Hand-over after the visit to a specialist maker of machine components. They sell through dealers to small machine builders and want a motorised XY positioning table in their range, supplied bare. The builder adds motors, drives, switches and guards, and uses it for light drilling, dispensing, laser work or inspection.

**What it must do**
- Travel 200 x 200 mm with a 30 kg payload centred on the table.
- Move at 100 mm/s and work against 1 kN along either axis at the table face.
- Position within 0.1 mm over the full travel, with axes square within 0.05 mm in 200 mm. There is no position feedback.
- If a switch fails at 100 mm/s with the motor still driving, metal must not hit metal.

**What it must fit**
- NEMA 34 steppers, 80 mm long, 4.5 N m: pilot 73 mm, four 5.5 mm holes on a 69.6 mm square, shaft 14 x 37 mm.
- Customers' fixtures, with four M8 screws on a 150 mm square.
- Machine beds with M8 fixings, whose spacing differs from builder to builder.
- Without motors, 520 x 520 mm in plan and 215 mm high, at any position.
- 36 kg at most, since two people lift it into the machine.

**Use**
Indoors, dry, 10 to 35 °C, one shift a day. Dealers have no workshop. The builder must be able to grease it without dismantling, and wearing parts must be ordinary trade items.

**Volume and money**
200 tables a year. Factory cost should stay under €1,100, for a dealer list price near €2,600.

**Their shop**
A general machine shop with turning, milling, grinding, sawing, sheet work, welding and assembly. Regular suppliers cover castings, profiles, mouldings, heat treatment, plating, anodising and motion components.

# The design

**1. Loads first**

Short of an overrun, the motor sets the worst load, not the work. With a 5 mm lead and 90% efficiency, a stall gives 0.9 x 4.5 x 2π / 0.005 = 5,090 N. I size for that at the table face, in either direction, with 1 kN as the working load. The lower axis moves about 51 kg with payload, the upper about 35 kg.

**2. Two complete slides, stacked**

A shared middle saddle carrying both sets of guides would save part of the 27 mm under the upper channel floor. It would also make the axes different. The height limit leaves room for two complete slides, each 94 mm from foot to carriage face. They share every piece except the plate, so most parts run at 400 a year or more. The cost aim decides this.

**3. Screw drive**

A belt on a pulley of 100 mm circumference would give only 2π x 4.5 / 0.1 = 283 N, short of 1 kN. A 20 x 5 ball screw needs 1,000 x 0.005 / (2π x 0.9) = 0.88 N m for the working force. Accelerating 51 kg at 2 m/s² adds 0.09 N m, plus the rotor's share. Speed is 100 / 5 = 20 rev/s, or 1,200 rev/min.

A 200-step motor moves 0.025 mm per step. A 10 mm lead would double that to 0.05 mm. With about 0.05 mm of lead error from a rolled screw, that would use up the whole 0.1 mm. Rolled rather than ground screws serve the cost aim.

The nut is rated at 15.2 kN and the backlash-free coupling at 12.5 N m. At the 12 mm stub, 4.5 N m gives 16 x 4,500 / (π x 12³) = 13 MPa.

**4. Guides, and a plate that passes over the housings**

Each slide has two size 20 rails 150 mm apart and four flanged blocks, 140 mm apart along the rails. The worst block is on the lower slide, in a stall with the table at the end of the upper travel, 113 mm off centre:
- tipping: 5.09 x 133 / 140 / 2 = 2.4 kN
- twisting: 5.09 x 113 / 140 / 2 = 2.1 kN

With weight that is under 5 kN, against a rating of 17.8 kN.

To keep the slide short, the plate runs over both bearing housings. A channel 80 wide and 4 deep leaves 2 mm over the fixed housing and 3 mm over the floating support. A size 15 block, 24 mm high instead of 30, would put the plate into the fixed housing on these rail seats and at this screw height.

**5. Base: a hollow extrusion**

Two iron castings 430 x 215 mm, averaging 20 mm thick, would weigh 27 kg. Guides and screws add 9 kg, which reaches the limit before any plate is fitted. A 6063-T6 extrusion is lighter, and 172 m a year can carry a die. It also brings two T-slots for M8 nuts at no extra machining. They leave the bed's spacing free along the slots, but fix it at 173 mm across. Two adapter plates, 400 x 60 x 15 mm, therefore lie across under the lower base. They can be shifted along its slots, and the builder drills and taps them to the bed. On a bed that suits the slots they come off.

Accuracy comes from grinding the feet, rail seats, one rail shoulder and the housing pads. The second rail has 0.5 mm of sideways room, so it can be set parallel to the first.

**6. Screw bearings**

Two 7002 angular contact bearings at the motor end take thrust both ways. The cover clamps their outer rings through a selected shim. A lock nut clamps the inner rings between hardened collars, on which the seals run. At the far end a 6002 slides in its bore. A 20 K rise lengthens the 313 mm thread by 0.07 mm, which a second fixed bearing would resist.

Six M8 foot screws at 15 N m give about 9.4 kN each. Friction holds 0.15 x 6 x 9.4 = 8.5 kN, more than a stall.

**7. End stops**

Polyurethane buffers, two at each end of the nut housing, touch 2 mm beyond the rated stroke. They sit low, 12 mm above the channel floor, to limit tipping of the floating support. An overrun is estimated at 8.5 kN, with up to 4.8 mm of squeeze. Metal is 6 mm away at the motor end and 5.25 mm at the open end.

**8. Squareness without a fitter at the dealer**

A rib under each plate bears on the two master-rail blocks. On the cross plate, a dowel and a diamond pin stand on a line square to that rib and locate the upper base. The pins' 0.03 mm play allows a final trim. The cross plate is 258 mm wide, so its four M8 screws go up outside the 215 mm lower base and stay in reach.

The nut housing finds the screw's height through a ground packer and its sideways place through dowel slots. The screw is therefore not forced out of line.

**9. Motor and service access**

The 88 mm motor plate hangs beyond the base's end and stays 26 mm above the bed, or 11 mm without the adapter plates. M5 threads suit the motor's 5.5 mm holes. A notch and a side window give keys access to the coupling and lock nut. The rib is cut away in the middle so that a grease gun reaches the nut from the motor end. Block nipples face outward. Motor cables, switches and drag chains belong to the builder's machine.

**Making**
- Base: extruded, sawn, roughed, ground, drilled and tapped, anodised.
- Table and cross plates: 6061-T6, milled from 30 mm plate in two set-ups, anodised.
- Adapter plates: 6061-T6, milled in pairs from 20 mm plate to one thickness, drilled, anodised.
- Housings, covers, supports and motor plates: 6061-T6, milled and bored, anodised. Related bores are cut in one holding, and at these numbers casting tools are not needed.
- Packer: S235, laser cut and ground to fit.
- Collar: C45, turned, hardened and ground.
- Bought: guides, screws with machined ends, bearings, seals, couplings, buffers, pins and fasteners.

**Assembly**
1. Turn the lower base over, slide eight T-nuts into its slots and screw the two adapter plates across it. Press the foot dowels into the base. Fit the master rail to its shoulder, then set the second rail parallel.
2. Slide on the two motor-end blocks.
3. Build the whole spindle on the bench: nut housing, fixed bearing unit, coupling, motor plate and floating support.
4. Lower it onto the dowels and tighten the foot screws while they are open.
5. Add the other blocks and the rail stops.
6. Measure the step, grind the packer, and fit the plate with its rib against the master blocks.
7. Drive in the nut dowels, run to the motor end and tighten the nut housing from above.
8. Press the two pins into the cross plate. Build the second slide, put its T-nuts in, set it on the pins and trim it with a square and dial gauge. Run the lower slide to mid-travel, where the cross screws lie clear between the adapter plates, and screw the second slide on from below, with the adapter plates on risers 250 mm high.
9. Drive each slide through its travel in 10 mm steps, measure its lead error against a linear scale and print the correction table.

**Check against the brief**
- Travel: met, 204 mm between buffers on each axis.
- Payload 30 kg: met, by the block loads above.
- Working force 1 kN: met at low speed, with 0.88 of the motor's 4.5 N m; to be tested at 100 mm/s. At the end of travel the worst cross screw must hold 0.42 kN by friction and can hold 1.4 kN.
- Speed: to be tested, since torque at 1,200 rev/min depends on the builder's drive.
- Positioning: missed on paper without correction once the screw is 20 K warm, at 0.05 + 0.025 + 0.046 = 0.12 mm over 200 mm. Each slide's lead error is therefore measured at the factory and supplied as a correction table, and the catalogue says that the builder's control must be able to use it. That leaves 0.025 + 0.046 = 0.07 mm in a 20 °C room. In a 35 °C room the screw grows 0.035 mm more, which makes 0.106 mm, a miss: the correction must also follow the screw's temperature, and how is still to be worked out. All this is to be tested cold and warm before release, together with the nut's play.
- Squareness: to be tested.
- Soft overrun: to be tested. The open end has only about 0.5 mm to spare on the estimated squeeze; if the test uses that up, the rail stops must give more room.
- Size: met, about 460 x 460 x 208 mm at any position, adapter plates included.
- Mass: not yet shown, estimated at 34 kg with the adapter plates against 36 kg; to be weighed before release, with metal to come off the plates if it is over.
- Motor and fixture fixings: met, with a 73.05 mm pilot bore, four M5 on a 69.6 mm square and a 14 mm coupling bore, and four M8 on a 150 mm square.
- Bed fixings: missed in part. With M8 screws up through the bed, the adapter plates take any spacing from 100 to 370 mm along the slots and up to 370 mm across, where the slots alone would fix it at 173 mm. These screws may go no deeper than the plates' 15 mm. As delivered, with the plates 320 mm apart, a full stall at the end of travel asks 1.0 kN of the worst of their eight screws, which can hold 1.4 kN by friction. A bed with tapped holes is screwed from above, beside the base, at 235 to 370 mm across. Closer tapped holes lie under the base and are missed: a way to fix the base to the plates from above must still be worked out, and the model doesn't have it.
- Greasing in place: met, with a nozzle no thicker than 13 mm for the block nipples, whose centres lie 6.5 mm above the rails.
- Trade wearing parts: met for runner blocks, bearings, seals, couplings and buffers; missed for screws and rails, whose ends are machined to order, and for the collars. Question to the maker, to be settled before release: may these be spares from its own stock instead?
- One shift a day: life isn't shown. For screw, guides and 7002 pair it must be calculated from a typical builder's duty.
- Cost: not costed, which must be done against the €1,100 before release. Shared slides, the extruded base and rolled screws serve it.

**Weak spots still open**
- A full-speed crash, at 8.5 kN, goes just past what one 7002 bears at rest, an estimated 8.4 kN still to be tested. A stronger pair must be found; until then the pair must be checked afterwards.
- In the same crash the floating support sees 8.5 x 12 = 102 N m. It tips at 197 N m, but its heel lifts from 66 N m, so it needs a longer sole or more screws.
- A full stall at the end of the upper travel asks 2.1 kN of the worst cross screw, more than its friction. The pins take the rest, and squareness should be rechecked. More cross screws, or a higher torque that the slots can bear, must be worked out.
- The upper motor plate stands 5 mm above the work face, so a fixture that overhangs the table can hit it at the motor end. The catalogue must ask builders to keep fixtures clear of it. Fixture screws may go no deeper than the plate's 18 mm, since guide blocks lie under their holes.
- The table is open, so chips and dust are the builder's to keep out.

design.py (build123d, millimetres) builds the pieces and their assembly, and ends with product, the parts list, where each made piece names the folder of its shop programs. Its other words: bodies: what moves as one, the first standing still; joins: how the copies of a body hold; joints: a tree, each at 0 in the pose drawn; flexible: thin and springy; stops: copies that meet at the end of a range; couples: gears, screws, belts and cables; order: each copy with the way it comes from, and how far; show: about six seconds of the product at work; carries: the load of its use; yearly: how many are made in a year; spec: the ratings, loads, sizes and flows of such a product; tools: tool points with their payload; unit: two parts of one bought reducer or screw. Part 1 of 2:

FILE: design.py
"""XY table, 200 x 200 travel: two open ball screw slides stacked at right angles, sold without motors.

Each slide has its own frame: x along it from the middle of the base toward the floating support, z up from the base's feet.
"""
import math

from build123d import *


# ---- Standard screws and holes
PITCH = {4: 0.7, 5: 0.8, 6: 1, 8: 1.25}
TAP_DRILL = {4: 3.3, 5: 4.2, 6: 5, 8: 6.8}
CLEARANCE = {5: 5.5, 6: 6.6, 8: 9}
COUNTERBORE = {5: 9.5, 6: 11, 8: 14}
CAP_HEAD = {4: (7, 3), 5: (8.5, 4), 6: (10, 5), 8: (13, 6)}  # ISO 4762: head diameter, key
LOW_HEAD = {6: (4, 4)}  # DIN 7984: head height, key
SPRING_WASHER_D, SPRING_WASHER_T = {5: 8.8, 8: 12.7}, {5: 1.6, 8: 2}  # DIN 7980
RUN_OUT = 3  # pitches drilled beyond a blind thread
DRILL_POINT, JIG_DRILL_POINT, REAM_STOCK = 140, 118, 0.2
EDGE = 0.5  # edge breaks and lead-ins
DOWEL_D, DOWEL_L = 6, 24  # ISO 8734
FOOT_DOWEL_L, FOOT_DOWEL_PROUD = 16, 7  # two under each bearing housing set the screw parallel to the master rail
DIAMOND_H, DIAMOND_LAND, DIAMOND_W, DIAMOND_SHANK_D, DIAMOND_SHANK_L = 7, 1, 5, 4, 6  # DIN 6321 C
MOTOR_DOWEL_D, MOTOR_DOWEL_L = 4, 16  # ISO 8734
GRIP, SLIP = 0.02, 0.03  # a dowel's hole is under size in the piece that keeps it, and over size in the piece that comes off

# ---- Base extrusion
BASE_L, BASE_W, BASE_H = 430, 215, 49
SEAT_Z, SEAT_IN = 46, 64  # rail seat: height, inner edge
FLOOR_Z, CHANNEL_W, CHANNEL_WALL_Z = 27, 98, 38
REBATE_W, REBATE_H = 5, 8
RECESS_LOW, RECESS_HIGH, RECESS_DEPTH = 16, 40, 2
PAD_W, FOOT_IN, RELIEF = 20, 60, 1.5  # middle pad, inner edge of the outer pads, relief between them
SLOT_Y, SLOT_W, SLOT_LIP, SLOT_ROOM_W, SLOT_H, SLOT_BEVEL = 86.5, 10, 7, 17, 16, 2.5  # T-slot 10 for profile nuts
T_NUT_L, T_NUT_W, T_NUT_T, T_NUT_NECK, T_NUT_RIB, T_NUT_END, T_NUT_BALL = 22, 15, 7.5, 9.7, 1.8, 8, 4
RIB_W, VOID_OUT, VOID_LEG_W, VOID_LOW, VOID_HIGH, VOID_LEG_HIGH, VOID_R = 14, 67, 10, 8, 17, 35, 10
CELL_Y, CELL_Z, CELL_W, CELL_H = 90, 31, 18, 6
RAIL_FLOAT = 0.5  # room to set the second rail parallel to the master rail
UNDERCUT_W, UNDERCUT_DEPTH = 2.5, 0.5  # keeps the root of the ground master shoulder clear of the rail's edge
RAIL_THREAD, BASE_DOWEL_DEPTH = 13, 10

# ---- Profile rail guide, size 20, flanged blocks
RAIL_SPAN, RAIL_W, RAIL_H, RAIL_WAIST = 150, 20, 17.5, 14.6
RAIL_PITCH, RAIL_HOLES, RAIL_HOLE, RAIL_SINK_D, RAIL_SINK = 60, 7, 6, 9.5, 8.5
CAP_D, CAP_H = 9.56, 2.5  # 9.7 until it is driven into the rail's counterbore
STOP_Z, STOP_THREAD, STOP_WASHER_D, STOP_WASHER_T = 9, 12, 18, 1.6
BLOCK_SPAN, BLOCK_H, BLOCK_GAP, BLOCK_W, BLOCK_BODY_W, BLOCK_FLANGE = 140, 30, 4.6, 63, 42, 10
BLOCK_L, BLOCK_STEEL_L, BLOCK_HOLES_X, BLOCK_HOLES_Y = 77.5, 50.5, 40, 53
NIPPLE_Z, NIPPLE_THREAD, NIPPLE_HOLE = 24, 5.5, 7.5
SEAL_SCREW_Y, SEAL_SCREW_Z = 13.5, 21

# ---- Plates
PLATE_L, TABLE_W, CROSS_W, PLATE_T = 218, 218, 258, 18
TUNNEL_W, TUNNEL_H = 80, 4  # the channel that clears the bearing housings
DATUM_L, DATUM_H = 192, 3  # the rib beside the channel that the master rail's two blocks bear on
DATUM_GAP = 110  # the rib's middle is cut away, so that a grease gun's coupler, 15.5 x 38, goes onto the nut's nipple
PLATE_SINK = 7
FIXTURE_SPAN = 150
CROSS_SCREW_SPAN, CROSS_SINK, CROSS_DOWEL_SPAN, CROSS_DOWEL_PROUD = 236, 11, 200, 8
ADAPTER_L, ADAPTER_W, ADAPTER_T, ADAPTER_SINK = 400, 60, 15, 9  # two lie across under the lower base, for the builder to drill and tap to the bed
ADAPTER_AT, ADAPTER_PITCH = 160, 32  # from the base's middle to each plate's, and between its screws along a slot

# ---- Ball screw 20 x 5 with its nut, DIN 69051
SCREW_D, LEAD, SCREW_Z, GROOVE_R, BALL_CIRCLE = 20, 5, 55, 1.7, 20.4
JOURNAL_D, LOCK_THREAD_L, STUB_D, STUB_L, TAIL_L = 15, 12, 12, 18, 13
TAIL_D = 15.01  # k5 for the floating bearing
CLIP_GROOVE_D, CLIP_GROOVE_W, CLIP_T = 14.3, 1.1, 1  # DIN 471
NUT_BORE, NUT_D = 36, 35.98  # H7 in the housing, g6 on the nut
NUT_L, FLANGE_D, FLANGE_T, FLANGE_FLATS, FLANGE_PCD = 51, 58, 10, 44, 47
FLANGE_ANGLES, OIL_ANGLE = (0, 45, 135, 180, 225, 315), 22.5

# ---- Nut housing and buffers
NUT_OFFSET, NUT_HOLES_X, NUT_HOLES_Y = 25, 30, 60
NUT_HOUSING_L, NUT_HOUSING_W, FLANGE_BACK = 60, 78, 23  # the flange seats so far behind the dowels
NUT_THREAD, FLANGE_THREAD, NUT_DOWEL_DEPTH, DOWEL_SLOT_L = 14, 12, 10, 8
PACKER_T, PACKER_R, PACKER_HOLE = 2, 2, 7  # ground to suit, from 1.8 to 2.2, so that the nut lies at the screw's height
BUFFER_D, BUFFER_H, BUFFER_PLATE, BUFFER_STUD, BUFFER_THREAD = 20, 20, 2, 18, 20
FAR_BUFFER_SPAN = 40  # they meet the floating support just over its sole, in line with its dowels
RUNNING_GAP = 2  # from nut housing and buffers to the channel's floor and walls

# ---- Floating support
SUPPORT_INSET, SUPPORT_L, SUPPORT_W, SUPPORT_BODY_W, SUPPORT_H, SUPPORT_HOLE_SPAN = 11, 21, 82, 48, 50, 64
SUPPORT_FOOT = 15
BEARING_D, BEARING_W, INNER_RING_D = 32, 9, 20.4  # 6002 and 7002
FLOAT_INSET, FLOAT_BORE = 3, 32.02  # the 6002 slides in its bore as the screw warms

# ---- Fixed housing, bearing cover and motor plate
HOUSING_OVERHANG, HOUSING_L, HOUSING_W, HOUSING_BODY_W, HOUSING_H, HOUSING_FOOT = 3, 85, 88, 56, 51, 13
HOUSING_HOLE_END, HOUSING_HOLE_PITCH, HOUSING_HOLE_SPAN = 11, 30, 72
NOTCH_L, NOTCH_W, NOTCH_R, NOTCH_DEPTH = 16, 36, 12, 19  # a key reaches the motor's clamp screw here
CHAMBER_D, CHAMBER_L = 38, 56
WINDOW_AT, WINDOW_L, WINDOW_H, WINDOW_R, WINDOW_DEPTH = (45, 8), 30, 16, 6, 19  # keys reach set screw and clamp screw from the far side
SEAL_D, SEAL_W, SEAL_ROOM, COLLAR_WAY = 28, 5, 6, 22
SEAL_PRESS = 0.2  # DIN 3760: the rubber case is so much larger than its seat
COLLAR_D, COLLAR_L, COLLAR_BORE = 20, 9, 15.02
LOCK_NUT_AF, LOCK_NUT_L = 24, 10  # its socket, 33 across, goes down the chamber
SET_SCREW_L, TIP_D, TIP_OUT, TIP_IN = 4, 1.9, 0.9, 1
COVER_W, COVER_TOP, COVER_T, COVER_HOLES_Y, COVER_HOLES_Z, COVER_SINK = 50, 23, 12, 35, 33, 7
SPIGOT_L, SPIGOT_D, NIP, COVER_THREAD = 2.5, 31.95, 0.02, 12  # the spigot nips the outer rings before the cover seats
SHIM_BORE, SHIM_T = 27, 0.5  # picked from 0.4 to 0.9 to set the nip: a bearing pair may be 0.25 under its width
MOTOR_PLATE_W, MOTOR_PLATE_T = 88, 20
PILOT_D, PILOT_DEPTH, MOTOR_HOLE_SPAN, MOTOR_THREAD, MOTOR_BORE = 73.05, 3, 69.6, 12, 34  # NEMA 34 face
MOTOR_BOLT = 5  # M5 passes the 5.5 holes of a NEMA 34 flange
MOTOR_SCREWS_Y, MOTOR_SCREWS_Z, MOTOR_SINK, MOTOR_DOWEL_SPAN = 45, 26, 10, 47
COUPLING_D, HUB_L, SPIDER_L, MOTOR_SHAFT_D, CLAMP_Y, CLAMP_SEAT, SLIT = 32, 14, 12, 14, 11, 4, 1.2

STROKE = 200  # rated; the buffers touch 2 beyond each end, and metal would meet 5 further on
CROSS_SHIFT = 12  # the upper base is pinned so far off its middle
LOWER_AT, UPPER_AT = -13, 32  # each plate's place along its slide
LOCK_NUT_TURN, COUPLING_TURN = 110, 90  # set screw and clamp screw face the window

# ---- Places that follow from these sizes
PLATE_Z = SEAT_Z + BLOCK_H
LEVEL = PLATE_Z + PLATE_T
CENTRE_H = SCREW_Z - FLOOR_Z
MOTOR_X = -BASE_L / 2 - HOUSING_OVERHANG
HOUSING_X = MOTOR_X + HOUSING_L
SUPPORT_X = BASE_L / 2 - SUPPORT_INSET - SUPPORT_L / 2
BEARING_DEPTH = SPIGOT_L + SHIM_T + 2 * BEARING_W
PAIR_X = HOUSING_X - BEARING_DEPTH
SHOULDER_X = PAIR_X + 2 * BEARING_W + COLLAR_L
FLOAT_X = SUPPORT_X - SUPPORT_L / 2 + FLOAT_INSET
THREAD_L = FLOAT_X - SHOULDER_X
JOURNAL_L = 2 * COLLAR_L + 2 * BEARING_W + LOCK_NUT_L
LOCK_NUT_X = SHOULDER_X - JOURNAL_L
COUPLING_X = LOCK_NUT_X - STUB_L - SPIDER_L / 2
FLOOR_T = FLOOR_Z - VOID_HIGH
DATUM_Y = (RAIL_SPAN - BLOCK_W) / 2
NUT_SEAT = PLATE_Z + TUNNEL_H - PACKER_T - SCREW_Z
FLANGE_X = NUT_OFFSET - FLANGE_BACK
LUG_W, LUG_DROP = CHANNEL_W - 2 * RUNNING_GAP, CENTRE_H - RUNNING_GAP  # low lugs carry the buffers on the nut housing, and take them on the cover
BUFFER_Z = BUFFER_D / 2 - LUG_DROP
STOP_FACES = (HOUSING_X + COVER_T, SUPPORT_X - SUPPORT_L / 2)
TRAVEL_ENDS = (STOP_FACES[0] + BUFFER_H - FLANGE_X, STOP_FACES[1] - BUFFER_H - NUT_HOUSING_L - FLANGE_X)


def grid(a, b, at=(0, 0)):
    """The corners of a rectangle a x b."""
    return [(at[0] + i * a / 2, at[1] + j * b / 2) for i, j in ((-1, -1), (1, -1), (1, 1), (-1, 1))]


SIDES = (-1, 1)
RAIL_POINTS = [((i - (RAIL_HOLES - 1) / 2) * RAIL_PITCH * s, s * RAIL_SPAN / 2) for s in SIDES for i in range(RAIL_HOLES)]
BLOCK_CENTRES = grid(BLOCK_SPAN, RAIL_SPAN)
BLOCK_POINTS = [p for centre in BLOCK_CENTRES for p in grid(BLOCK_HOLES_X, BLOCK_HOLES_Y, centre)]
NUT_POINTS = grid(NUT_HOLES_X, NUT_HOLES_Y)
NUT_DOWELS = [(0, s * NUT_HOLES_Y / 2) for s in SIDES]
PLATE_NUT_POINTS = [(NUT_OFFSET + x, y) for x, y in NUT_POINTS]
PLATE_NUT_DOWELS = [(NUT_OFFSET + x, y) for x, y in NUT_DOWELS]
FIXTURE_POINTS = grid(FIXTURE_SPAN, FIXTURE_SPAN)
CROSS_POINTS = grid(2 * SLOT_Y, CROSS_SCREW_SPAN)
ADAPTER_HOLES = grid(ADAPTER_PITCH, 2 * SLOT_Y)
ADAPTER_POINTS = [(s * ADAPTER_AT + x, y) for s in SIDES for x, y in ADAPTER_HOLES]
CROSS_DOWEL, DIAMOND_PIN = [(0, s * CROSS_DOWEL_SPAN / 2) for s in SIDES]
BASE_DOWELS = [(CROSS_SHIFT + y, x) for x, y in (CROSS_DOWEL, DIAMOND_PIN)]
HOUSING_POINTS = [(-HOUSING_HOLE_END - i * HOUSING_HOLE_PITCH, s * HOUSING_HOLE_SPAN / 2) for s in SIDES for i in range(3)]
SUPPORT_POINTS = [(0, s * SUPPORT_HOLE_SPAN / 2) for s in SIDES]
FOOT_POINTS = [(HOUSING_X + x, y) for x, y in HOUSING_POINTS] + [(SUPPORT_X + x, y) for x, y in SUPPORT_POINTS]
HOUSING_DOWELS = [(-HOUSING_HOLE_END - (1 - s / 2) * HOUSING_HOLE_PITCH, s * HOUSING_HOLE_SPAN / 2) for s in SIDES]
SUPPORT_DOWELS = [(0, s * FAR_BUFFER_SPAN / 2) for s in SIDES]
FOOT_DOWELS = [(HOUSING_X + x, y) for x, y in HOUSING_DOWELS] + [(SUPPORT_X + x, y) for x, y in SUPPORT_DOWELS]
COVER_POINTS = grid(COVER_HOLES_Y, COVER_HOLES_Z)
MOTOR_POINTS = grid(MOTOR_HOLE_SPAN, MOTOR_HOLE_SPAN)
MOTOR_PLATE_POINTS = grid(MOTOR_SCREWS_Y, MOTOR_SCREWS_Z)
MOTOR_DOWELS = [(s * MOTOR_DOWEL_SPAN / 2, 0) for s in SIDES]
FLANGE_POINTS = [(FLANGE_PCD / 2 * math.cos(math.radians(a)), FLANGE_PCD / 2 * math.sin(math.radians(a))) for a in FLANGE_ANGLES]
NEAR_BUFFERS = [(s * (LUG_W - BUFFER_D) / 2, BUFFER_Z) for s in SIDES]
FAR_BUFFERS = [(s * FAR_BUFFER_SPAN / 2, BUFFER_Z) for s in SIDES]

UP = (Align.CENTER, Align.CENTER, Align.MIN)
DOWN = (Align.CENTER, Align.CENTER, Align.MAX)
TURNED_OVER = Rot(180, 0, 0)


# ---- Work planes and features that several pieces share
def top(z):
    return Plane.XY.offset(z)


def under(z):
    return Plane(origin=(0, 0, z), x_dir=(1, 0, 0), z_dir=(0, 0, -1))


def front(x, z=0):
    """Square to the screw, facing the floating end."""
    return Plane(origin=(x, 0, z), x_dir=(0, 1, 0), z_dir=(1, 0, 0))


def back(x, z=0):
    """Square to the screw, facing the motor end."""
    return Plane(origin=(x, 0, z), x_dir=(0, -1, 0), z_dir=(-1, 0, 0))


def flank(y):
    """The far side of a housing; its first axis points toward the motor."""
    return Plane(origin=(0, y, 0), x_dir=(-1, 0, 0), z_dir=(0, 1, 0))


def spots(plane, points=((0, 0),)):
    return [plane.location * Pos(*p) for p in points]


def bore(places, d, depth, lead_in=0.0):
    with Locations(*places):
        Cylinder(d / 2, depth, align=DOWN, mode=Mode.SUBTRACT)
        if lead_in:
            Cone(d / 2, d / 2 + lead_in, lead_in, align=DOWN, mode=Mode.SUBTRACT)


def point_length(d, angle=DRILL_POINT):
    return d / 2 / math.tan(math.radians(angle / 2))


def blind_hole(places, d, depth, point=DRILL_POINT, lead_in=0.0):
    bore(places, d, depth, lead_in)
    with Locations(*[p * Pos(0, 0, -depth) for p in places]):
        Cone(0, d / 2, point_length(d, point), align=DOWN, mode=Mode.SUBTRACT)


def drill_depth(m, thread):
    return thread + math.ceil(RUN_OUT * PITCH[m])


def tapped_hole(places, m, thread):
    blind_hole(places, TAP_DRILL[m], drill_depth(m, thread))
    bore(places, m, thread)


def dowel_pilot(d, depth):
    """The drill before the reamer, and its depth."""
    return round(d) - REAM_STOCK, depth + 1


def dowel_hole(places, d, depth):
    blind_hole(places, *dowel_pilot(d, depth))
    bore(places, d, depth, EDGE)


def screw_hole(places, m, through, sink):
    bore(places, CLEARANCE[m], through)
    bore(places, COUNTERBORE[m], sink)


def rounded_outline(corners):
    """A face through corners (u, v) or (u, v, radius)."""
    with BuildSketch() as outline:
        Polygon(*[c[:2] for c in corners], align=None)
        for u, v, radius in (c for c in corners if len(c) == 3):
            fillet(outline.vertices().sort_by_distance((u, v, 0))[0], radius)
    return outline.sketch


def pedestal_outline(foot_w, foot_h, body_w, height, drop=CENTRE_H):
    """A housing seen along the screw, about its axis: a body between two low feet, whose sole lies drop under the axis."""
    half = [(foot_w / 2, -drop), (foot_w / 2, foot_h - drop), (body_w / 2, foot_h - drop), (body_w / 2, height - drop)]
    return half + [(-y, z) for y, z in reversed(half)]


# ---- Made pieces
def base_section():
    side, shoulder = BASE_W / 2, (RAIL_SPAN + RAIL_W) / 2
    slot = [(SLOT_W / 2, 0), (SLOT_W / 2, SLOT_LIP, 0.5), (SLOT_ROOM_W / 2, SLOT_LIP, 0.5),
            (SLOT_ROOM_W / 2, SLOT_H - SLOT_BEVEL, 1), (SLOT_ROOM_W / 2 - SLOT_BEVEL, SLOT_H, 1)]
    half = rounded_outline([
        (0, 0), (PAD_W / 2, 0), (PAD_W / 2 + RELIEF, RELIEF), (FOOT_IN - RELIEF, RELIEF), (FOOT_IN, 0),
        *[(SLOT_Y - y, *rest) for y, *rest in slot], *[(SLOT_Y + y, *rest) for y, *rest in reversed(slot)],
        (side - REBATE_W, 0), (side - REBATE_W, REBATE_H, 1), (side, REBATE_H, 1),
        (side, RECESS_LOW, 1), (side - RECESS_DEPTH, RECESS_LOW + RECESS_DEPTH, 1), (side - RECESS_DEPTH, RECESS_HIGH, 0.5), (side, RECESS_HIGH, 0.5),
        (side, BASE_H, 1), (shoulder, BASE_H), (shoulder, SEAT_Z), (SEAT_IN, SEAT_Z),
        (CHANNEL_W / 2, CHANNEL_WALL_Z, 1), (CHANNEL_W / 2, FLOOR_Z, 1), (0, FLOOR_Z)])
    leg = VOID_OUT - VOID_LEG_W
    void = rounded_outline([(RIB_W / 2, VOID_LOW, 1), (VOID_OUT, VOID_LOW, 1), (VOID_OUT, VOID_LEG_HIGH, 3), (leg, VOID_LEG_HIGH, 3),
                            (leg, VOID_HIGH, VOID_R), (RIB_W / 2, VOID_HIGH, 1)])
    with BuildSketch() as section:
        add(half)
        add(void, mode=Mode.SUBTRACT)
        with Locations((CELL_Y, CELL_Z)):
            RectangleRounded(CELL_W, CELL_H, 1, mode=Mode.SUBTRACT)
        mirror(about=Plane.YZ)
    return section.sketch


def make_base():
    section = front(0) * base_section()
    with BuildPart() as base:
        extrude(section, amount=BASE_L / 2, both=True)
        with Locations((0, -RAIL_SPAN / 2 - RAIL_FLOAT, SEAT_Z)):
            Box(BASE_L, RAIL_W, RAIL_H, align=UP, mode=Mode.SUBTRACT)
        with Locations((0, (RAIL_SPAN + RAIL_W - UNDERCUT_W) / 2, SEAT_Z)):
            Box(BASE_L, UNDERCUT_W, UNDERCUT_DEPTH, align=DOWN, mode=Mode.SUBTRACT)
        tapped_hole(spots(top(SEAT_Z), RAIL_POINTS), 5, RAIL_THREAD)
        bore(spots(top(FLOOR_Z), FOOT_POINTS), 8, FLOOR_T)  # M8, through the floor
        bore(spots(top(FLOOR_Z), FOOT_DOWELS), DOWEL_D - GRIP, FLOOR_T, EDGE)
        blind_hole(spots(under(0), BASE_DOWELS), DOWEL_D + SLIP, BASE_DOWEL_DEPTH, JIG_DRILL_POINT, EDGE)  # their line is parallel to the master rail's shoulder
    return base.part


def carriage_plate(width):
    """What both plates share: the channel and the datum rib underneath, and the holes for four blocks and the nut housing."""
    with BuildPart() as plate:
        Box(PLATE_L, width, PLATE_T, align=UP)
        chamfer(plate.edges().group_by(Axis.Z)[-1], EDGE)
        Box(PLATE_L, TUNNEL_W, TUNNEL_H, align=UP, mode=Mode.SUBTRACT)
        with Locations(*[(s * (DATUM_L + DATUM_GAP) / 4, DATUM_Y, 0) for s in SIDES]):
            Box((DATUM_L - DATUM_GAP) / 2, DATUM_Y - TUNNEL_W / 2, DATUM_H, align=(Align.CENTER, Align.MAX, Align.MAX))
        chamfer(plate.edges().group_by(Axis.Z)[0].group_by(Axis.Y)[-1], EDGE)
        screw_hole(spots(top(PLATE_T), BLOCK_POINTS + PLATE_NUT_POINTS), 6, PLATE_T, PLATE_SINK)
        bore(spots(top(PLATE_T), PLATE_NUT_DOWELS), DOWEL_D - GRIP, PLATE_T, EDGE)
    return plate.part


def make_table_plate():
    with BuildPart() as plate:
        add(carriage_plate(TABLE_W))
        bore(spots(top(PLATE_T), FIXTURE_POINTS), 8, PLATE_T)  # M8 for the fixture
    return plate.part


def make_cross_plate():
    with BuildPart() as plate:
        add(carriage_plate(CROSS_W))
        screw_hole(spots(under(0), CROSS_POINTS), 8, PLATE_T, CROSS_SINK)
        for point, d in ((CROSS_DOWEL, DOWEL_D), (DIAMOND_PIN, DIAMOND_SHANK_D)):  # their line is square to the rib
            bore(spots(top(PLATE_T), [point]), d - GRIP, PLATE_T, EDGE)
    return plate.part


def make_adapter_plate():
    """z = 0 lies on the bed; the lower base stands on top."""
    with BuildPart() as plate:
        Box(ADAPTER_W, ADAPTER_L, ADAPTER_T, align=UP)
        chamfer(plate.edges(), EDGE)
        screw_hole(spots(under(0), ADAPTER_HOLES), 8, ADAPTER_T, ADAPTER_SINK)
    return plate.part


def make_floating_support():
    with BuildPart() as support:
        with BuildSketch(front(0)):
            Polygon(*pedestal_outline(SUPPORT_W, SUPPORT_FOOT, SUPPORT_BODY_W, SUPPORT_H), align=None)
        extrude(amount=SUPPORT_L / 2, both=True)
        for face in (front(SUPPORT_L / 2), back(-SUPPORT_L / 2)):
            bore(spots(face), FLOAT_BORE, SUPPORT_L, EDGE)  # G7 for the 6002
        bore(spots(top(SUPPORT_FOOT - CENTRE_H), SUPPORT_POINTS), CLEARANCE[8], SUPPORT_FOOT)
        dowel_hole(spots(under(-CENTRE_H), SUPPORT_DOWELS), DOWEL_D + SLIP, FOOT_DOWEL_PROUD + 1)
    return support.part


def make_fixed_housing():
    with BuildPart() as housing:
        with BuildSketch(front(0)):
            Polygon(*pedestal_outline(HOUSING_W, HOUSING_FOOT, HOUSING_BODY_W, HOUSING_H), align=None)
        extrude(amount=-HOUSING_L)
        bore(spots(front(0)), BEARING_D, BEARING_DEPTH, EDGE)  # H7 for the 7002 pair
        bore(spots(front(-BEARING_DEPTH)), SEAL_D, SEAL_ROOM, EDGE)
        bore(spots(front(0)), COLLAR_WAY, HOUSING_L)
        bore(spots(back(-HOUSING_L)), CHAMBER_D, CHAMBER_L, EDGE)
        with BuildSketch(top(HOUSING_H - CENTRE_H)):
            with Locations((-HOUSING_L, 0)):
                RectangleRounded(2 * NOTCH_L, NOTCH_W, NOTCH_R)
        extrude(amount=-NOTCH_DEPTH, mode=Mode.SUBTRACT)
        with BuildSketch(flank(HOUSING_BODY_W / 2)):
            with Locations(WINDOW_AT):
                RectangleRounded(WINDOW_L, WINDOW_H, WINDOW_R)
        extrude(amount=-WINDOW_DEPTH, mode=Mode.SUBTRACT)
        bore(spots(top(HOUSING_FOOT - CENTRE_H), HOUSING_POINTS), CLEARANCE[8], HOUSING_FOOT)
        bore([p * TURNED_OVER for p in spots(top(-CENTRE_H), HOUSING_DOWELS)], DOWEL_D + SLIP, HOUSING_FOOT, EDGE)
        tapped_hole(spots(front(0), COVER_POINTS) + spots(back(-HOUSING_L), MOTOR_PLATE_POINTS), 5, COVER_THREAD)
        dowel_hole(spots(back(-HOUSING_L), MOTOR_DOWELS), MOTOR_DOWEL_D - GRIP, MOTOR_DOWEL_L / 2 + 1)
    return housing.part


def make_bearing_cover():
    """z = 0 is the housing's face; the two lugs lie on the ends of the housing's feet."""
    with BuildPart() as cover:
        with BuildSketch():
            Polygon(*pedestal_outline(LUG_W, BUFFER_D, COVER_W, LUG_DROP + COVER_TOP, LUG_DROP), align=None)
        extrude(amount=COVER_T)
        with BuildSketch():
            Circle(SPIGOT_D / 2)
        extrude(amount=-SPIGOT_L - NIP)
        chamfer(cover.edges().group_by(Axis.Z)[0], EDGE)
        bore(spots(under(-SPIGOT_L - NIP)), SEAL_D, SEAL_ROOM + NIP, EDGE)
        bore(spots(top(COVER_T)), COLLAR_WAY, COVER_T, EDGE)
        screw_hole(spots(top(COVER_T), COVER_POINTS), 5, COVER_T, COVER_SINK)
    return cover.part


def make_motor_plate():
    """z = 0 lies on the housing; the motor's face is on top."""
    with BuildPart() as plate:
        Box(MOTOR_PLATE_W, MOTOR_PLATE_W, MOTOR_PLATE_T, align=UP)
        bore(spots(top(MOTOR_PLATE_T)), PILOT_D, PILOT_DEPTH, EDGE)
        bore(spots(under(0)), MOTOR_BORE, MOTOR_PLATE_T, EDGE)
        tapped_hole(spots(top(MOTOR_PLATE_T), MOTOR_POINTS), MOTOR_BOLT, MOTOR_THREAD)
        screw_hole(spots(top(MOTOR_PLATE_T), MOTOR_PLATE_POINTS), 5, MOTOR_PLATE_T, MOTOR_SINK)
        bore(spots(under(0), MOTOR_DOWELS), MOTOR_DOWEL_D + SLIP, MOTOR_PLATE_T, EDGE)
    return plate.part


def make_nut_housing():
    """The origin lies on the screw's axis, under the dowels."""
    flange_face, far_face, seat = back(-FLANGE_BACK), front(NUT_HOUSING_L - FLANGE_BACK), top(NUT_SEAT)
    with BuildPart() as housing:
        with BuildSketch(far_face):
            Polygon(*pedestal_outline(LUG_W, BUFFER_D, NUT_HOUSING_W, LUG_DROP + NUT_SEAT, LUG_DROP), align=None)
        extrude(amount=-NUT_HOUSING_L)
        for face in (flange_face, far_face):
            bore(spots(face), NUT_BORE, NUT_HOUSING_L, EDGE)
        tapped_hole(spots(flange_face, FLANGE_POINTS), 6, FLANGE_THREAD)
        tapped_hole(spots(flange_face, NEAR_BUFFERS) + spots(far_face, FAR_BUFFERS), 6, BUFFER_THREAD)
        tapped_hole(spots(seat, NUT_POINTS), 6, NUT_THREAD)
        with BuildSketch(seat):  # the dowels square the housing and take thrust; in these slots it finds the screw sideways
            with Locations(*NUT_DOWELS):
                SlotOverall(DOWEL_SLOT_L, DOWEL_D + SLIP, rotation=90)
        extrude(amount=-NUT_DOWEL_DEPTH, mode=Mode.SUBTRACT)
        chamfer(housing.edges(Select.LAST).group_by(Axis.Z)[-1], EDGE)
    return housing.part


def make_nut_packer():
    with BuildPart() as packer:
        with BuildSketch():
            RectangleRounded(2 * FLANGE_BACK, NUT_HOUSING_W, PACKER_R)
            with Locations(*NUT_POINTS, *NUT_DOWELS):
                Circle(PACKER_HOLE / 2, mode=Mode.SUBTRACT)
        extrude(amount=PACKER_T)
    return packer.part


def make_collar():
    with BuildPart() as collar:
        Cylinder(COLLAR_D / 2, COLLAR_L, align=UP)
        chamfer(collar.edges().filter_by(GeomType.CIRCLE), EDGE)
        Hole(COLLAR_BORE / 2)
    return collar.part


# ---- Bought units
def rail_bar(length, play):
    w, n, h = RAIL_W / 2 + play, RAIL_WAIST / 2 + play, RAIL_H
    half = [(w, -play), (w, 0.35 * h), (n, 0.5 * h), (n, 0.66 * h), (w, 0.8 * h), (w, 0.95 * h + play), (w - 0.05 * h, h + play)]
    with BuildPart() as bar:
        with BuildSketch(Plane.YZ):
            Polygon(*half, *[(-y, z) for y, z in reversed(half)], align=None)
        extrude(amount=length / 2, both=True)
    return bar.part


def make_rail():
    with BuildPart() as rail:
        add(rail_bar(BASE_L, 0))
        with Locations((0, 0, RAIL_H)):
            with GridLocations(RAIL_PITCH, 1, RAIL_HOLES, 1):
                CounterBoreHole(RAIL_HOLE / 2, RAIL_SINK_D / 2, RAIL_SINK)
        bore(spots(front(BASE_L / 2, STOP_Z)), 6, STOP_THREAD)
    return rail.part


def make_runner_block():
    cap_h, ends = 0.95 * (BLOCK_H - BLOCK_GAP), (front(BLOCK_L / 2), back(-BLOCK_L / 2))
    with BuildPart() as block:
        with Locations((0, 0, BLOCK_H)):
            Box(BLOCK_STEEL_L, BLOCK_BODY_W, BLOCK_H - BLOCK_GAP, align=DOWN)
            Box(BLOCK_STEEL_L, BLOCK_W, BLOCK_FLANGE, align=DOWN)
        chamfer(block.edges().filter_by(Axis.X).group_by(Axis.Z)[-1], EDGE)
        with Locations((0, 0, BLOCK_GAP)):
            Box(BLOCK_L - 5, BLOCK_BODY_W - 1, cap_h, align=UP)  # ball return caps
            Box(BLOCK_L, BLOCK_BODY_W - 2, cap_h - EDGE, align=UP)  # end seals
        add(rail_bar(BLOCK_L, 0.15), mode=Mode.SUBTRACT)
        heads = [p for end in ends for p in spots(end, [(s * SEAL_SCREW_Y, SEAL_SCREW_Z) for s in SIDES])]
        bore(heads, 6, 1.5)
        with Locations(*heads):  # the end seals' screws
            Cylinder(2.5, 1.5, align=DOWN)
            Box(3, 0.8, 1, align=DOWN, mode=Mode.SUBTRACT)
        bore(spots(top(BLOCK_H), grid(BLOCK_HOLES_X, BLOCK_HOLES_Y)), 6, BLOCK_FLANGE)
        bore(spots(front(BLOCK_L / 2, NIPPLE_Z)), 6, NIPPLE_HOLE)
    return block.part


def make_rail_cap():
    with BuildPart() as cap:
        Cylinder(CAP_D / 2, CAP_H, align=DOWN)
        chamfer(cap.edges().group_by(Axis.Z)[0], 0.3)
        bore(spots(under(-CAP_H)), RAIL_SINK_D - 2.5, CAP_H / 2)
    return cap.part


def make_ball_screw():
    """Along z; the shoulder for the fixed bearings lies on z = 0."""
    path = Helix(LEAD, LEAD, BALL_CIRCLE / 2, center=(0, 0, -LEAD / 2))
    with BuildPart() as groove:
        with BuildSketch(Plane.XZ):
            with Locations((BALL_CIRCLE / 2, -LEAD / 2)):
                Circle(GROOVE_R)
        sweep(path=path, is_frenet=True)
    with BuildPart() as screw:
        Cylinder(SCREW_D / 2, THREAD_L, align=UP, rotation=(0, 0, 90))
        with Locations(*[(0, 0, turn * LEAD) for turn in range(math.ceil(THREAD_L / LEAD) + 1)]):
            add(groove.part, mode=Mode.SUBTRACT)
        Cylinder(JOURNAL_D / 2, JOURNAL_L, align=DOWN)
        chamfer(screw.edges().filter_by(GeomType.CIRCLE).sort_by(Axis.Z)[0], EDGE)
        Cylinder(STUB_D / 2, JOURNAL_L + STUB_L, align=DOWN)
        with Locations((0, 0, THREAD_L)):
            Cylinder(TAIL_D / 2, TAIL_L, align=UP)
        ends = screw.edges().filter_by(GeomType.CIRCLE).sort_by(Axis.Z)
        chamfer([ends[0], ends[-1]], EDGE)
        with BuildSketch(top(THREAD_L + BEARING_W)):
            Circle(JOURNAL_D)
            Circle(CLIP_GROOVE_D / 2, mode=Mode.SUBTRACT)
        extrude(amount=CLIP_GROOVE_W, mode=Mode.SUBTRACT)
    return screw.part


OIL_PORT = Rot(0, 0, OIL_ANGLE) * Pos(FLANGE_D / 2 - EDGE, 0, -FLANGE_T / 2) * Rot(0, 90, 0)


def make_ball_nut():
    """Along z; the flange's seating face lies on z = 0."""
    with BuildPart() as nut:
        with BuildSketch():
            Circle(FLANGE_D / 2)
            Rectangle(FLANGE_D + 2, FLANGE_FLATS, mode=Mode.INTERSECT)
        extrude(amount=-FLANGE_T)
        Cylinder(NUT_D / 2, NUT_L - FLANGE_T, align=UP)
        chamfer(nut.edges().group_by(Axis.Z)[-1], 0.8)
        Hole(SCREW_D / 2 + 0.2)
        bore(spots(top(0), FLANGE_POINTS), CLEARANCE[6], FLANGE_T)
        bore(spots(top(NUT_L - FLANGE_T)) + spots(under(-FLANGE_T)), (NUT_D + SCREW_D) / 2, 1)  # the wipers lie back from the ends
        bore([OIL_PORT * Pos(0, 0, 1)], 11, 1)  # spot face
        bore([OIL_PORT], 6, NIPPLE_HOLE)
        bore([OIL_PORT], 3, FLANGE_D / 2)
    return nut.part


def nipple_head(foot):
    """Half of the DIN 71412 cone head."""
    return [(0, 0), (3, 0), *[(r, foot + h) for r, h in ((3, 0), (2.45, 1.4), (2.45, 2.8), (3.25, 3.8), (3.25, 4.9), (1.6, 7.5), (0, 7.5))]]


def make_grease_nipple():
    """DIN 71412 A, M6."""
    with BuildPart() as nipple:
        Cylinder(3, NIPPLE_THREAD, align=DOWN)
        chamfer(nipple.edges().group_by(Axis.Z)[0], 0.6)
        with BuildSketch():
            RegularPolygon(3.5, 6, major_radius=False)
        extrude(amount=3)
        with BuildSketch(Plane.XZ):
            Polygon(*nipple_head(3), align=None)
        revolve(axis=Axis.Z)
        bore(spots(under(-NIPPLE_THREAD)), 2.5, NIPPLE_THREAD + 3)
    return nipple.part


def make_angle_nipple():
    """DIN 71412 C, M6: its head points along the screw, where the gun comes in under the plate."""
    across, height, elbow = 9, 12.5, 8
    with BuildPart() as nipple:
        Cylinder(3, NIPPLE_THREAD, align=DOWN)
        chamfer(nipple.edges().group_by(Axis.Z)[0], 0.6)
        with BuildSketch():
            RegularPolygon(across / 2, 6, major_radius=False, rotation=30)
        extrude(amount=height)
        with BuildSketch(Plane(origin=(0, 0, elbow), x_dir=(0, 0, -1), z_dir=(0, -1, 0))):
            Polygon(*nipple_head(across / 2), align=None)
        revolve(axis=Axis((0, 0, elbow), (1, 0, 0)))
        bore(spots(under(-NIPPLE_THREAD)), 2.5, NIPPLE_THREAD + elbow)
    return nipple.part


def make_ring(inside, outside, width, edge=0.0):
    with BuildPart() as ring:
        Cylinder(outside / 2, width, align=UP)
        if edge:
            chamfer(ring.edges().filter_by(GeomType.CIRCLE), edge)
        Hole(inside / 2)
    return ring.part


def make_angular_inner_ring():
    """7002: inner ring with its cage and balls."""
    track = (JOURNAL_D + BEARING_D) / 4
    with BuildPart() as ring:
        with Locations((0, 0, BEARING_W / 2)):
            Cylinder(track + 0.5, 6)
            Cylinder(track - 0.5, 6, mode=Mode.SUBTRACT)
            with PolarLocations(track, 11):
                Sphere(2.38, rotation=(0, 90, 0))
        add(make_ring(JOURNAL_D, INNER_RING_D, BEARING_W))
    return ring.part


def make_angular_outer_ring():
    with BuildPart() as ring:
        add(make_ring(JOURNAL_D + BEARING_D - INNER_RING_D, BEARING_D, BEARING_W, 0.3))
        with Locations((0, 0, BEARING_W / 2)):
            Torus((JOURNAL_D + BEARING_D) / 4, 2.41, mode=Mode.SUBTRACT)
    return ring.part


def make_shaft_seal():
    """The air side lies on z = 0; the lip faces the bearings and is drawn as the collar spreads it."""
    r, h = COLLAR_D / 2, (SEAL_D + SEAL_PRESS - COLLAR_D) / 2
    case = [(0.93, 0), (1, 0.1), (1, 0.9), (0.93, 1), (0.76, 1), (0.72, 0.95), (0.72, 0.28)]
    lip = [(0.3, 0.28), (0.25, 0.42), (0.3, 0.56), (0.4, 0.62), (0.4, 0.72), (0.36, 0.88), (0.3, 0.95), (0.23, 0.95), (0, 0.72), (0.205, 0.28), (0.22, 0)]
    with BuildPart() as seal:
        with BuildSketch(Plane.XZ):
            Polygon(*[(r + a * h, b * SEAL_W) for a, b in case], *[(r + a * SEAL_W, b * SEAL_W) for a, b in lip], align=None)
        revolve(axis=Axis.Z)
    return seal.part


def make_circlip():
    """DIN 471, 15 x 1."""
    inner, band, lug, lug_w, gap, eye = CLIP_GROOVE_D / 2, 2.2, 3.6, 3.4, 3.3, 1.7
    across = (gap + lug_w) / 2
    with BuildPart() as clip:
        with BuildSketch():
            with Locations((0, 0.2 * band)):
                Circle(inner + 0.8 * band)
            with Locations(*[(s * across, -0.6 * inner) for s in SIDES]):
                Rectangle(lug_w, inner + lug, align=(Align.CENTER, Align.MAX))
            Circle(inner + lug, mode=Mode.INTERSECT)
            Circle(inner, mode=Mode.SUBTRACT)
            Rectangle(gap, inner + 2 * lug, align=(Align.CENTER, Align.MAX), mode=Mode.SUBTRACT)
            with Locations(*[(s * across, -math.sqrt((inner + lug - eye) ** 2 - across**2)) for s in SIDES]):
                Circle(eye / 2, mode=Mode.SUBTRACT)
        extrude(amount=CLIP_T)
    return clip.part


SET_SCREW_SEAT = Pos(0, -JOURNAL_D / 2, LOCK_NUT_L / 2) * Rot(90, 0, 0)


def make_lock_nut():
    with BuildPart() as nut:
        with BuildSketch():
            RegularPolygon(LOCK_NUT_AF / 2, 6, major_radius=False)
        extrude(amount=LOCK_NUT_L)
        Hole(JOURNAL_D / 2)
        with Locations(SET_SCREW_SEAT):
            Cylinder(2, LOCK_NUT_AF / 2, mode=Mode.SUBTRACT)
    return nut.part


def jaw_sketch(count, play=0.0):
    """The coupling's jaws, 30 degrees each."""
    r, half = COUPLING_D, math.radians(15)
    with BuildSketch() as jaws:
        with PolarLocations(0, count, start_angle=30):
            Polygon((0, -play), (r, -r * math.tan(half) - play), (r, r * math.tan(half) + play), *([(0, play)] if play else []), align=None)
        Circle(COUPLING_D / 2 + play, mode=Mode.INTERSECT)
        Circle(0.3 * COUPLING_D - play, mode=Mode.SUBTRACT)
    return jaws.sketch


CLAMP_SCREW_SEAT = Pos(CLAMP_Y, -CLAMP_SEAT, (SPIDER_L + HUB_L) / 2) * Rot(90, 0, 0)


def make_coupling_hub(shaft):
    """Along z from the middle of the spider."""
    jaws = top(SPIDER_L / 2) * jaw_sketch(3)
    with BuildPart() as hub:
        with Locations(top(SPIDER_L / 2)):
            Cylinder(COUPLING_D / 2, HUB_L, align=UP)
            Box(COUPLING_D, SLIT, HUB_L, align=(Align.MIN, Align.CENTER, Align.MIN), mode=Mode.SUBTRACT)
        extrude(jaws, amount=1 - SPIDER_L)
        bore(spots(top(SPIDER_L / 2 + HUB_L)), shaft, HUB_L, EDGE)
        with Locations(CLAMP_SCREW_SEAT):
            Cylinder(3.7, COUPLING_D / 2, align=UP, mode=Mode.SUBTRACT)
        bore([CLAMP_SCREW_SEAT], 4.3, CLAMP_SEAT)
        bore([CLAMP_SCREW_SEAT], 4, COUPLING_D)
    return hub.part


def make_coupling_spider():
    jaws = jaw_sketch(6)
    with BuildPart() as spider:
        with BuildSketch():
            Circle(COUPLING_D / 2 - 0.2)
            add(jaws, mode=Mode.SUBTRACT)
            Circle(MOTOR_SHAFT_D / 2 + EDGE, mode=Mode.SUBTRACT)
        extrude(amount=SPIDER_L / 2, both=True)
    return spider.part


def make_buffer_stud():
    with BuildPart() as stud:
        Cylinder(BUFFER_D / 2, BUFFER_PLATE, align=UP)
        Cylinder(3, BUFFER_STUD, align=DOWN)
        chamfer(stud.edges().group_by(Axis.Z)[0], EDGE)
    return stud.part


def make_buffer():
    with BuildPart() as buffer:
        with Locations((0, 0, BUFFER_H)):
            Cylinder(BUFFER_D / 2, BUFFER_H - BUFFER_PLATE, align=DOWN)
        fillet(buffer.edges().group_by(Axis.Z)[-1], 1)
    return buffer.part


def make_t_nut():
    """M8 for slot 10; its shoulders lie on z = 0 with the rib above them, and a sprung ball keeps it where it is set in the slot."""
    with BuildPart() as nut:
        with Locations((T_NUT_L / 2 - T_NUT_END, 0, 0)):
            Box(T_NUT_L, T_NUT_W, T_NUT_T, align=DOWN)
            Box(T_NUT_L, T_NUT_NECK, T_NUT_RIB, align=UP)
        chamfer(nut.edges().filter_by(Axis.X).group_by(Axis.Z)[0], SLOT_BEVEL)
        with Locations((T_NUT_L - T_NUT_END - T_NUT_BALL / 2 - 0.6, 0, SLOT_LIP - SLOT_H)):
            Sphere(T_NUT_BALL / 2, align=UP)
        Hole(4)
    return nut.part


def make_cap_screw(m, length, low=False):
    head, key = CAP_HEAD[m]
    height, key = LOW_HEAD[m] if low else (m, key)
    with BuildPart() as screw:
        Cylinder(head / 2, height, align=UP)
        chamfer(screw.edges().group_by(Axis.Z)[-1], m / 10)
        Cylinder(m / 2, length, align=DOWN)
        chamfer(screw.edges().group_by(Axis.Z)[0], EDGE)
        with BuildSketch(top(height)):
            RegularPolygon(key / 2, 6, major_radius=False)
        extrude(amount=-0.55 * m, mode=Mode.SUBTRACT)
    return screw.part


def make_stop_screw():
    """ISO 7045, M6 x 10."""
    with BuildPart() as screw:
        Cylinder(6, 4.6, align=UP)
        fillet(screw.edges().group_by(Axis.Z)[-1], 2.6)
        Cylinder(3, 10, align=DOWN)
        chamfer(screw.edges().group_by(Axis.Z)[0], 0.6)
        with BuildSketch(top(4.6)):
            Rectangle(6.5, 1.2)
            Rectangle(1.2, 6.5)
        extrude(amount=-2.7, mode=Mode.SUBTRACT)
    return screw.part


def make_set_screw():
    """M4; the end of its brass tip, which spares the fine thread, lies on z = 0."""
    with BuildPart() as screw:
        with Locations(top(TIP_OUT)):
            Cylinder(2, SET_SCREW_L - TIP_OUT, align=UP)
        chamfer(screw.edges().filter_by(GeomType.CIRCLE), 0.4)
        bore(spots(under(TIP_OUT)), TIP_D, TIP_IN)
        with BuildSketch(top(SET_SCREW_L)):
            RegularPolygon(1, 6, major_radius=False)
        extrude(amount=-1.5, mode=Mode.SUBTRACT)
    return screw.part


def make_set_screw_tip():
    with BuildPart() as tip:
        Cylinder(TIP_D / 2, TIP_OUT + TIP_IN, align=UP)
        chamfer(tip.edges().sort_by(Axis.Z)[0], 0.15)
    return tip.part


def make_spring_washer(m):
    """DIN 7980, pressed flat."""
    outside, wire = SPRING_WASHER_D[m], SPRING_WASHER_T[m]
    with BuildPart() as washer:
        add(make_ring(outside - 2 * wire, outside, wire))
        with Locations(Location((outside / 2, 0, wire / 2), (30, 0, 0))):
            Box(outside / 2, 0.3, 4 * wire, mode=Mode.SUBTRACT)
    return washer.part


def make_dowel(d, length):
    with BuildPart() as pin:
        with Locations((0, 0, length)):
            Cylinder(d / 2, length - d / 5, align=DOWN)
        fillet(pin.edges().group_by(Axis.Z)[-1], 0.08 * d)
        Cone(d / 2 - d / 5 * math.tan(math.radians(15)), d / 2, d / 5, align=UP)
    return pin.part


def make_diamond_pin():
    """DIN 6321 C; its head seats on z = 0, and its two lands face along x."""
    r, lead = DOWEL_D / 2, DOWEL_D / 5
    half = [(r * DIAMOND_W / (DIAMOND_W - DIAMOND_LAND), 0), (0, DIAMOND_W / 2)]
    with BuildPart() as pin:
        Cylinder(r, DIAMOND_H - lead, align=UP, rotation=(0, 0, 90))
        with Locations((0, 0, DIAMOND_H)):
            Cone(r, r - lead * math.tan(math.radians(15)), lead, align=DOWN, rotation=(0, 0, 90))
        with BuildSketch():
            Circle(DOWEL_D)
            Polygon(*half, *[(-x, -y) for x, y in half], align=None, mode=Mode.SUBTRACT)
        extrude(amount=DIAMOND_H, mode=Mode.SUBTRACT)
        Cylinder(DIAMOND_SHANK_D / 2, DIAMOND_SHANK_L, align=DOWN)
        chamfer(pin.edges().group_by(Axis.Z)[0], 0.3)
    return pin.part


# ---- Places in the product: lower slide first, upper slide second
SLIDES = [Pos(0, LOWER_AT, ADAPTER_T) * Rot(0, 0, -90), Pos(-CROSS_SHIFT, 0, ADAPTER_T + LEVEL)]
CARRIAGES = [slide * Pos(at, 0, 0) for slide, at in zip(SLIDES, (LOWER_AT, UPPER_AT))]


def on_slides(places):
    return [slide * place for slide in SLIDES for place in places]


def on_carriages(places):
    return [carriage * place for carriage in CARRIAGES for place in places]


def on_screws(*stations, turn=0):
    return on_slides([front(x, SCREW_Z).location * Rot(0, 0, turn) for x in stations])

LOCK_NUTS, COUPLINGS = on_screws(LOCK_NUT_X, turn=LOCK_NUT_TURN), on_screws(COUPLING_X, turn=COUPLING_TURN)

if __name__ == "__main__":
    base, table_plate, cross_plate, adapter_plate = make_base(), make_table_plate(), make_cross_plate(), make_adapter_plate()
    floating_support, fixed_housing, bearing_cover = make_floating_support(), make_fixed_housing(), make_bearing_cover()
    motor_plate, nut_housing, nut_packer, collar = make_motor_plate(), make_nut_housing(), make_nut_packer(), make_collar()
    rail, runner_block, rail_cap, grease_nipple = make_rail(), make_runner_block(), make_rail_cap(), make_grease_nipple()
    ball_screw, ball_nut, angle_nipple = make_ball_screw(), make_ball_nut(), make_angle_nipple()
    lock_nut, set_screw, set_screw_tip = make_lock_nut(), make_set_screw(), make_set_screw_tip()
    angular_inner, angular_outer, shaft_seal, circlip = make_angular_inner_ring(), make_angular_outer_ring(), make_shaft_seal(), make_circlip()
    floating_inner, floating_outer = make_ring(JOURNAL_D, INNER_RING_D, BEARING_W), make_ring(INNER_RING_D + 0.6, BEARING_D, BEARING_W, 0.3)
    screw_hub, motor_hub, spider = make_coupling_hub(STUB_D), make_coupling_hub(MOTOR_SHAFT_D), make_coupling_spider()
    buffer_stud, buffer, t_nut, diamond_pin = make_buffer_stud(), make_buffer(), make_t_nut(), make_diamond_pin()
    stop_screw, stop_washer = make_stop_screw(), make_ring(6.4, STOP_WASHER_D, STOP_WASHER_T)
    cover_washer, foot_washer, shim = make_spring_washer(5), make_spring_washer(8), make_ring(SHIM_BORE, SPIGOT_D, SHIM_T)
    dowel, foot_dowel, motor_dowel = make_dowel(DOWEL_D, DOWEL_L), make_dowel(DOWEL_D, FOOT_DOWEL_L), make_dowel(MOTOR_DOWEL_D, MOTOR_DOWEL_L)
    m4x12, m5x16, m5x20 = make_cap_screw(4, 12), make_cap_screw(5, 16), make_cap_screw(5, 20)
    m6x20, m6x20_low, m8x20, m8x30 = make_cap_screw(6, 20), make_cap_screw(6, 20, low=True), make_cap_screw(8, 20), make_cap_screw(8, 30)

    blocks = [Pos(x, y, SEAT_Z) * Rot(0, 0, 0 if x > 0 else 180) for x, y in BLOCK_CENTRES]  # nipples outward
    rail_ends = [(s * RAIL_SPAN / 2, SEAT_Z + STOP_Z) for s in SIDES]
    feet = on_slides([Pos(x, y, FLOOR_Z + (HOUSING_FOOT if x < 0 else SUPPORT_FOOT)) for x, y in FOOT_POINTS])
    nuts = on_carriages(spots(front(FLANGE_X, SCREW_Z)))
    buffer_seats = on_carriages(spots(back(FLANGE_X, SCREW_Z), NEAR_BUFFERS) + spots(front(FLANGE_X + NUT_HOUSING_L, SCREW_Z), FAR_BUFFERS))
    cover_seats = on_slides(spots(front(HOUSING_X + COVER_T - COVER_SINK, SCREW_Z), COVER_POINTS))

    assembly = Compound(children=[
        *[p * base for p in SLIDES],  # Base
        CARRIAGES[0] * Pos(0, 0, PLATE_Z) * cross_plate,  # Cross plate-1
        CARRIAGES[1] * Pos(0, 0, PLATE_Z) * table_plate,  # Table plate-1
        *[p * Pos(SUPPORT_X, 0, SCREW_Z) * floating_support for p in SLIDES],  # Floating support
        *[p * Pos(HOUSING_X, 0, SCREW_Z) * fixed_housing for p in SLIDES],  # Fixed housing
        *[p * bearing_cover for p in on_screws(HOUSING_X)],  # Bearing cover
        *[p * motor_plate for p in on_slides(spots(back(MOTOR_X, SCREW_Z)))],  # Motor plate
        *[p * Pos(NUT_OFFSET, 0, SCREW_Z) * nut_housing for p in CARRIAGES],  # Nut housing
        *[p * Pos(NUT_OFFSET, 0, SCREW_Z + NUT_SEAT) * nut_packer for p in CARRIAGES],  # Nut packer
        *[p * collar for p in on_screws(SHOULDER_X - COLLAR_L, PAIR_X - COLLAR_L)],  # Collar
        *[p * rail for p in on_slides([Pos(0, s * RAIL_SPAN / 2, SEAT_Z) for s in SIDES])],  # Rail
        *[p * m5x20 for p in on_slides(spots(top(SEAT_Z + RAIL_H - RAIL_SINK), RAIL_POINTS))],  # Rail screw
        *[p * rail_cap for p in on_slides(spots(top(SEAT_Z + RAIL_H), RAIL_POINTS))],  # Rail cap
        *[p * stop_washer for p in on_slides(spots(front(BASE_L / 2), rail_ends))],  # Stop washer
        *[p * stop_screw for p in on_slides(spots(front(BASE_L / 2 + STOP_WASHER_T), rail_ends))],  # Stop screw
        *[p * runner_block for p in on_carriages(blocks)],  # Runner block
        *[p * front(BLOCK_L / 2, NIPPLE_Z).location * grease_nipple for p in on_carriages(blocks)],  # Block nipple
        *[p * m6x20 for p in on_carriages(spots(top(LEVEL - PLATE_SINK), BLOCK_POINTS + PLATE_NUT_POINTS))],  # Plate screw
        *[p * dowel for p in on_carriages(spots(top(LEVEL - EDGE - DOWEL_L), PLATE_NUT_DOWELS))],  # Nut dowel
        *[p * ball_screw for p in on_screws(SHOULDER_X)],  # Ball screw
        *[p * ball_nut for p in nuts],  # Ball nut
        *[p * OIL_PORT * angle_nipple for p in nuts],  # Nut nipple
        *[p * m6x20_low for p in on_carriages(spots(back(FLANGE_X - FLANGE_T, SCREW_Z), FLANGE_POINTS))],  # Flange screw
        *[p * buffer_stud for p in buffer_seats],  # Buffer stud
        *[p * buffer for p in buffer_seats],  # Buffer
        *[p * angular_inner for p in on_screws(PAIR_X, PAIR_X + BEARING_W)],  # Fixed bearing inner ring
        *[p * angular_outer for p in on_screws(PAIR_X, PAIR_X + BEARING_W)],  # Fixed bearing outer ring
        *[p * shim for p in on_screws(PAIR_X + 2 * BEARING_W)],  # Bearing shim
        *[p * shaft_seal for p in on_slides(spots(front(PAIR_X - SEAL_ROOM, SCREW_Z)) + spots(back(HOUSING_X - SPIGOT_L + SEAL_ROOM, SCREW_Z)))],  # Shaft seal
        *[p * cover_washer for p in cover_seats],  # Cover spring washer
        *[p * Pos(0, 0, SPRING_WASHER_T[5]) * m5x16 for p in cover_seats],  # Cover screw
        *[p * lock_nut for p in LOCK_NUTS],  # Lock nut
        *[p * SET_SCREW_SEAT * set_screw for p in LOCK_NUTS],  # Set screw
        *[p * SET_SCREW_SEAT * set_screw_tip for p in LOCK_NUTS],  # Set screw tip
        *[p * screw_hub for p in COUPLINGS],  # Coupling screw hub
        *[p * spider for p in COUPLINGS],  # Coupling spider
        *[p * TURNED_OVER * motor_hub for p in COUPLINGS],  # Coupling motor hub
        *[p * hub * CLAMP_SCREW_SEAT * m4x12 for p in COUPLINGS for hub in (Location(), TURNED_OVER)],  # Clamp screw
        *[p * motor_dowel for p in on_slides(spots(back(MOTOR_X + MOTOR_DOWEL_L / 2, SCREW_Z), MOTOR_DOWELS))],  # Motor plate dowel
        *[p * m5x20 for p in on_slides(spots(back(MOTOR_X - MOTOR_PLATE_T + MOTOR_SINK, SCREW_Z), MOTOR_PLATE_POINTS))],  # Motor plate screw
        *[p * floating_inner for p in on_screws(FLOAT_X)],  # Floating bearing inner ring
        *[p * floating_outer for p in on_screws(FLOAT_X)],  # Floating bearing outer ring
        *[p * circlip for p in on_screws(FLOAT_X + BEARING_W)],  # Circlip
        *[p * foot_dowel for p in on_slides(spots(top(FLOOR_Z + FOOT_DOWEL_PROUD - FOOT_DOWEL_L), FOOT_DOWELS))],  # Foot dowel
        *[p * foot_washer for p in feet],  # Foot spring washer
        *[p * Pos(0, 0, SPRING_WASHER_T[8]) * m8x30 for p in feet],  # Foot screw
        CARRIAGES[0] * Pos(*CROSS_DOWEL, LEVEL + CROSS_DOWEL_PROUD - DOWEL_L) * dowel,  # Cross dowel-1
        CARRIAGES[0] * Pos(*DIAMOND_PIN, LEVEL) * diamond_pin,  # Diamond pin-1
        *[CARRIAGES[0] * p * Rot(0, 0, 90) * TURNED_OVER * t_nut for p in spots(top(LEVEL + SLOT_LIP), CROSS_POINTS)],  # T-nut
        *[CARRIAGES[0] * p * m8x20 for p in spots(under(PLATE_Z + CROSS_SINK), CROSS_POINTS)],  # Cross screw
        *[SLIDES[0] * Pos(s * ADAPTER_AT, 0, -ADAPTER_T) * adapter_plate for s in SIDES],  # Adapter plate
        *[SLIDES[0] * p * TURNED_OVER * t_nut for p in spots(top(SLOT_LIP), ADAPTER_POINTS)],  # Adapter T-nut
        *[SLIDES[0] * p * m8x20 for p in spots(under(ADAPTER_SINK - ADAPTER_T), ADAPTER_POINTS)],  # Adapter screw
    ])


# ---- The product
# Copies of each piece in one slide, by what they move with
STANDING = {"Base": 1, "Floating support": 1, "Fixed housing": 1, "Bearing cover": 1, "Motor plate": 1, "Rail": 2, "Rail screw": len(RAIL_POINTS),
            "Rail cap": len(RAIL_POINTS), "Stop washer": 2, "Stop screw": 2, "Fixed bearing outer ring": 2, "Shaft seal": 2,
            "Bearing shim": 1, "Cover spring washer": 4, "Cover screw": 4, "Motor plate dowel": 2, "Motor plate screw": 4, "Floating bearing outer ring": 1,
            "Foot dowel": len(FOOT_DOWELS), "Foot spring washer": len(FOOT_POINTS), "Foot screw": len(FOOT_POINTS)}
TURNING = {"Ball screw": 1, "Collar": 2, "Fixed bearing inner ring": 2, "Lock nut": 1, "Set screw": 1, "Set screw tip": 1, "Coupling screw hub": 1,
           "Coupling spider": 1, "Coupling motor hub": 1, "Clamp screw": 2, "Floating bearing inner ring": 1, "Circlip": 1}
TRAVELLING = {"Runner block": 4, "Block nipple": 4, "Plate screw": len(BLOCK_POINTS + NUT_POINTS), "Nut dowel": 2, "Nut housing": 1, "Ball nut": 1,
              "Nut packer": 1, "Nut nipple": 1, "Flange screw": len(FLANGE_POINTS), "Buffer stud": 4, "Buffer": 4}
PLATES = ("Cross plate-1", "Table plate-1")
CROSS_PINS = ["Cross dowel-1", "Diamond pin-1"]
ADAPTER_PLATES = [f"Adapter plate-{i + 1}" for i in range(2)]
ADAPTER_NUTS = [f"Adapter T-nut-{i + 1}" for i in range(len(ADAPTER_POINTS))]
ADAPTER_SCREWS = [f"Adapter screw-{i + 1}" for i in range(len(ADAPTER_POINTS))]
NAMES = ("lower", "upper")
END_STOPS = ("Bearing cover", "Floating support")
WAYS = ([0, -1, 0], [1, 0, 0])  # each slide's x in the product
RANGES = [[end - at for end in TRAVEL_ENDS] for at in (LOWER_AT, UPPER_AT)]  # buffer to buffer
STROKES = [[(sum(ends) + s * STROKE) / 2 for s in SIDES] for ends in RANGES]  # midway between the buffers
SCREW_PLACES = [list((slide * Pos(HOUSING_X, 0, SCREW_Z)).position) for slide in SLIDES]
WORK_POINT = list((CARRIAGES[1] * Pos(0, 0, LEVEL)).position)
PAYLOAD_KG = 30
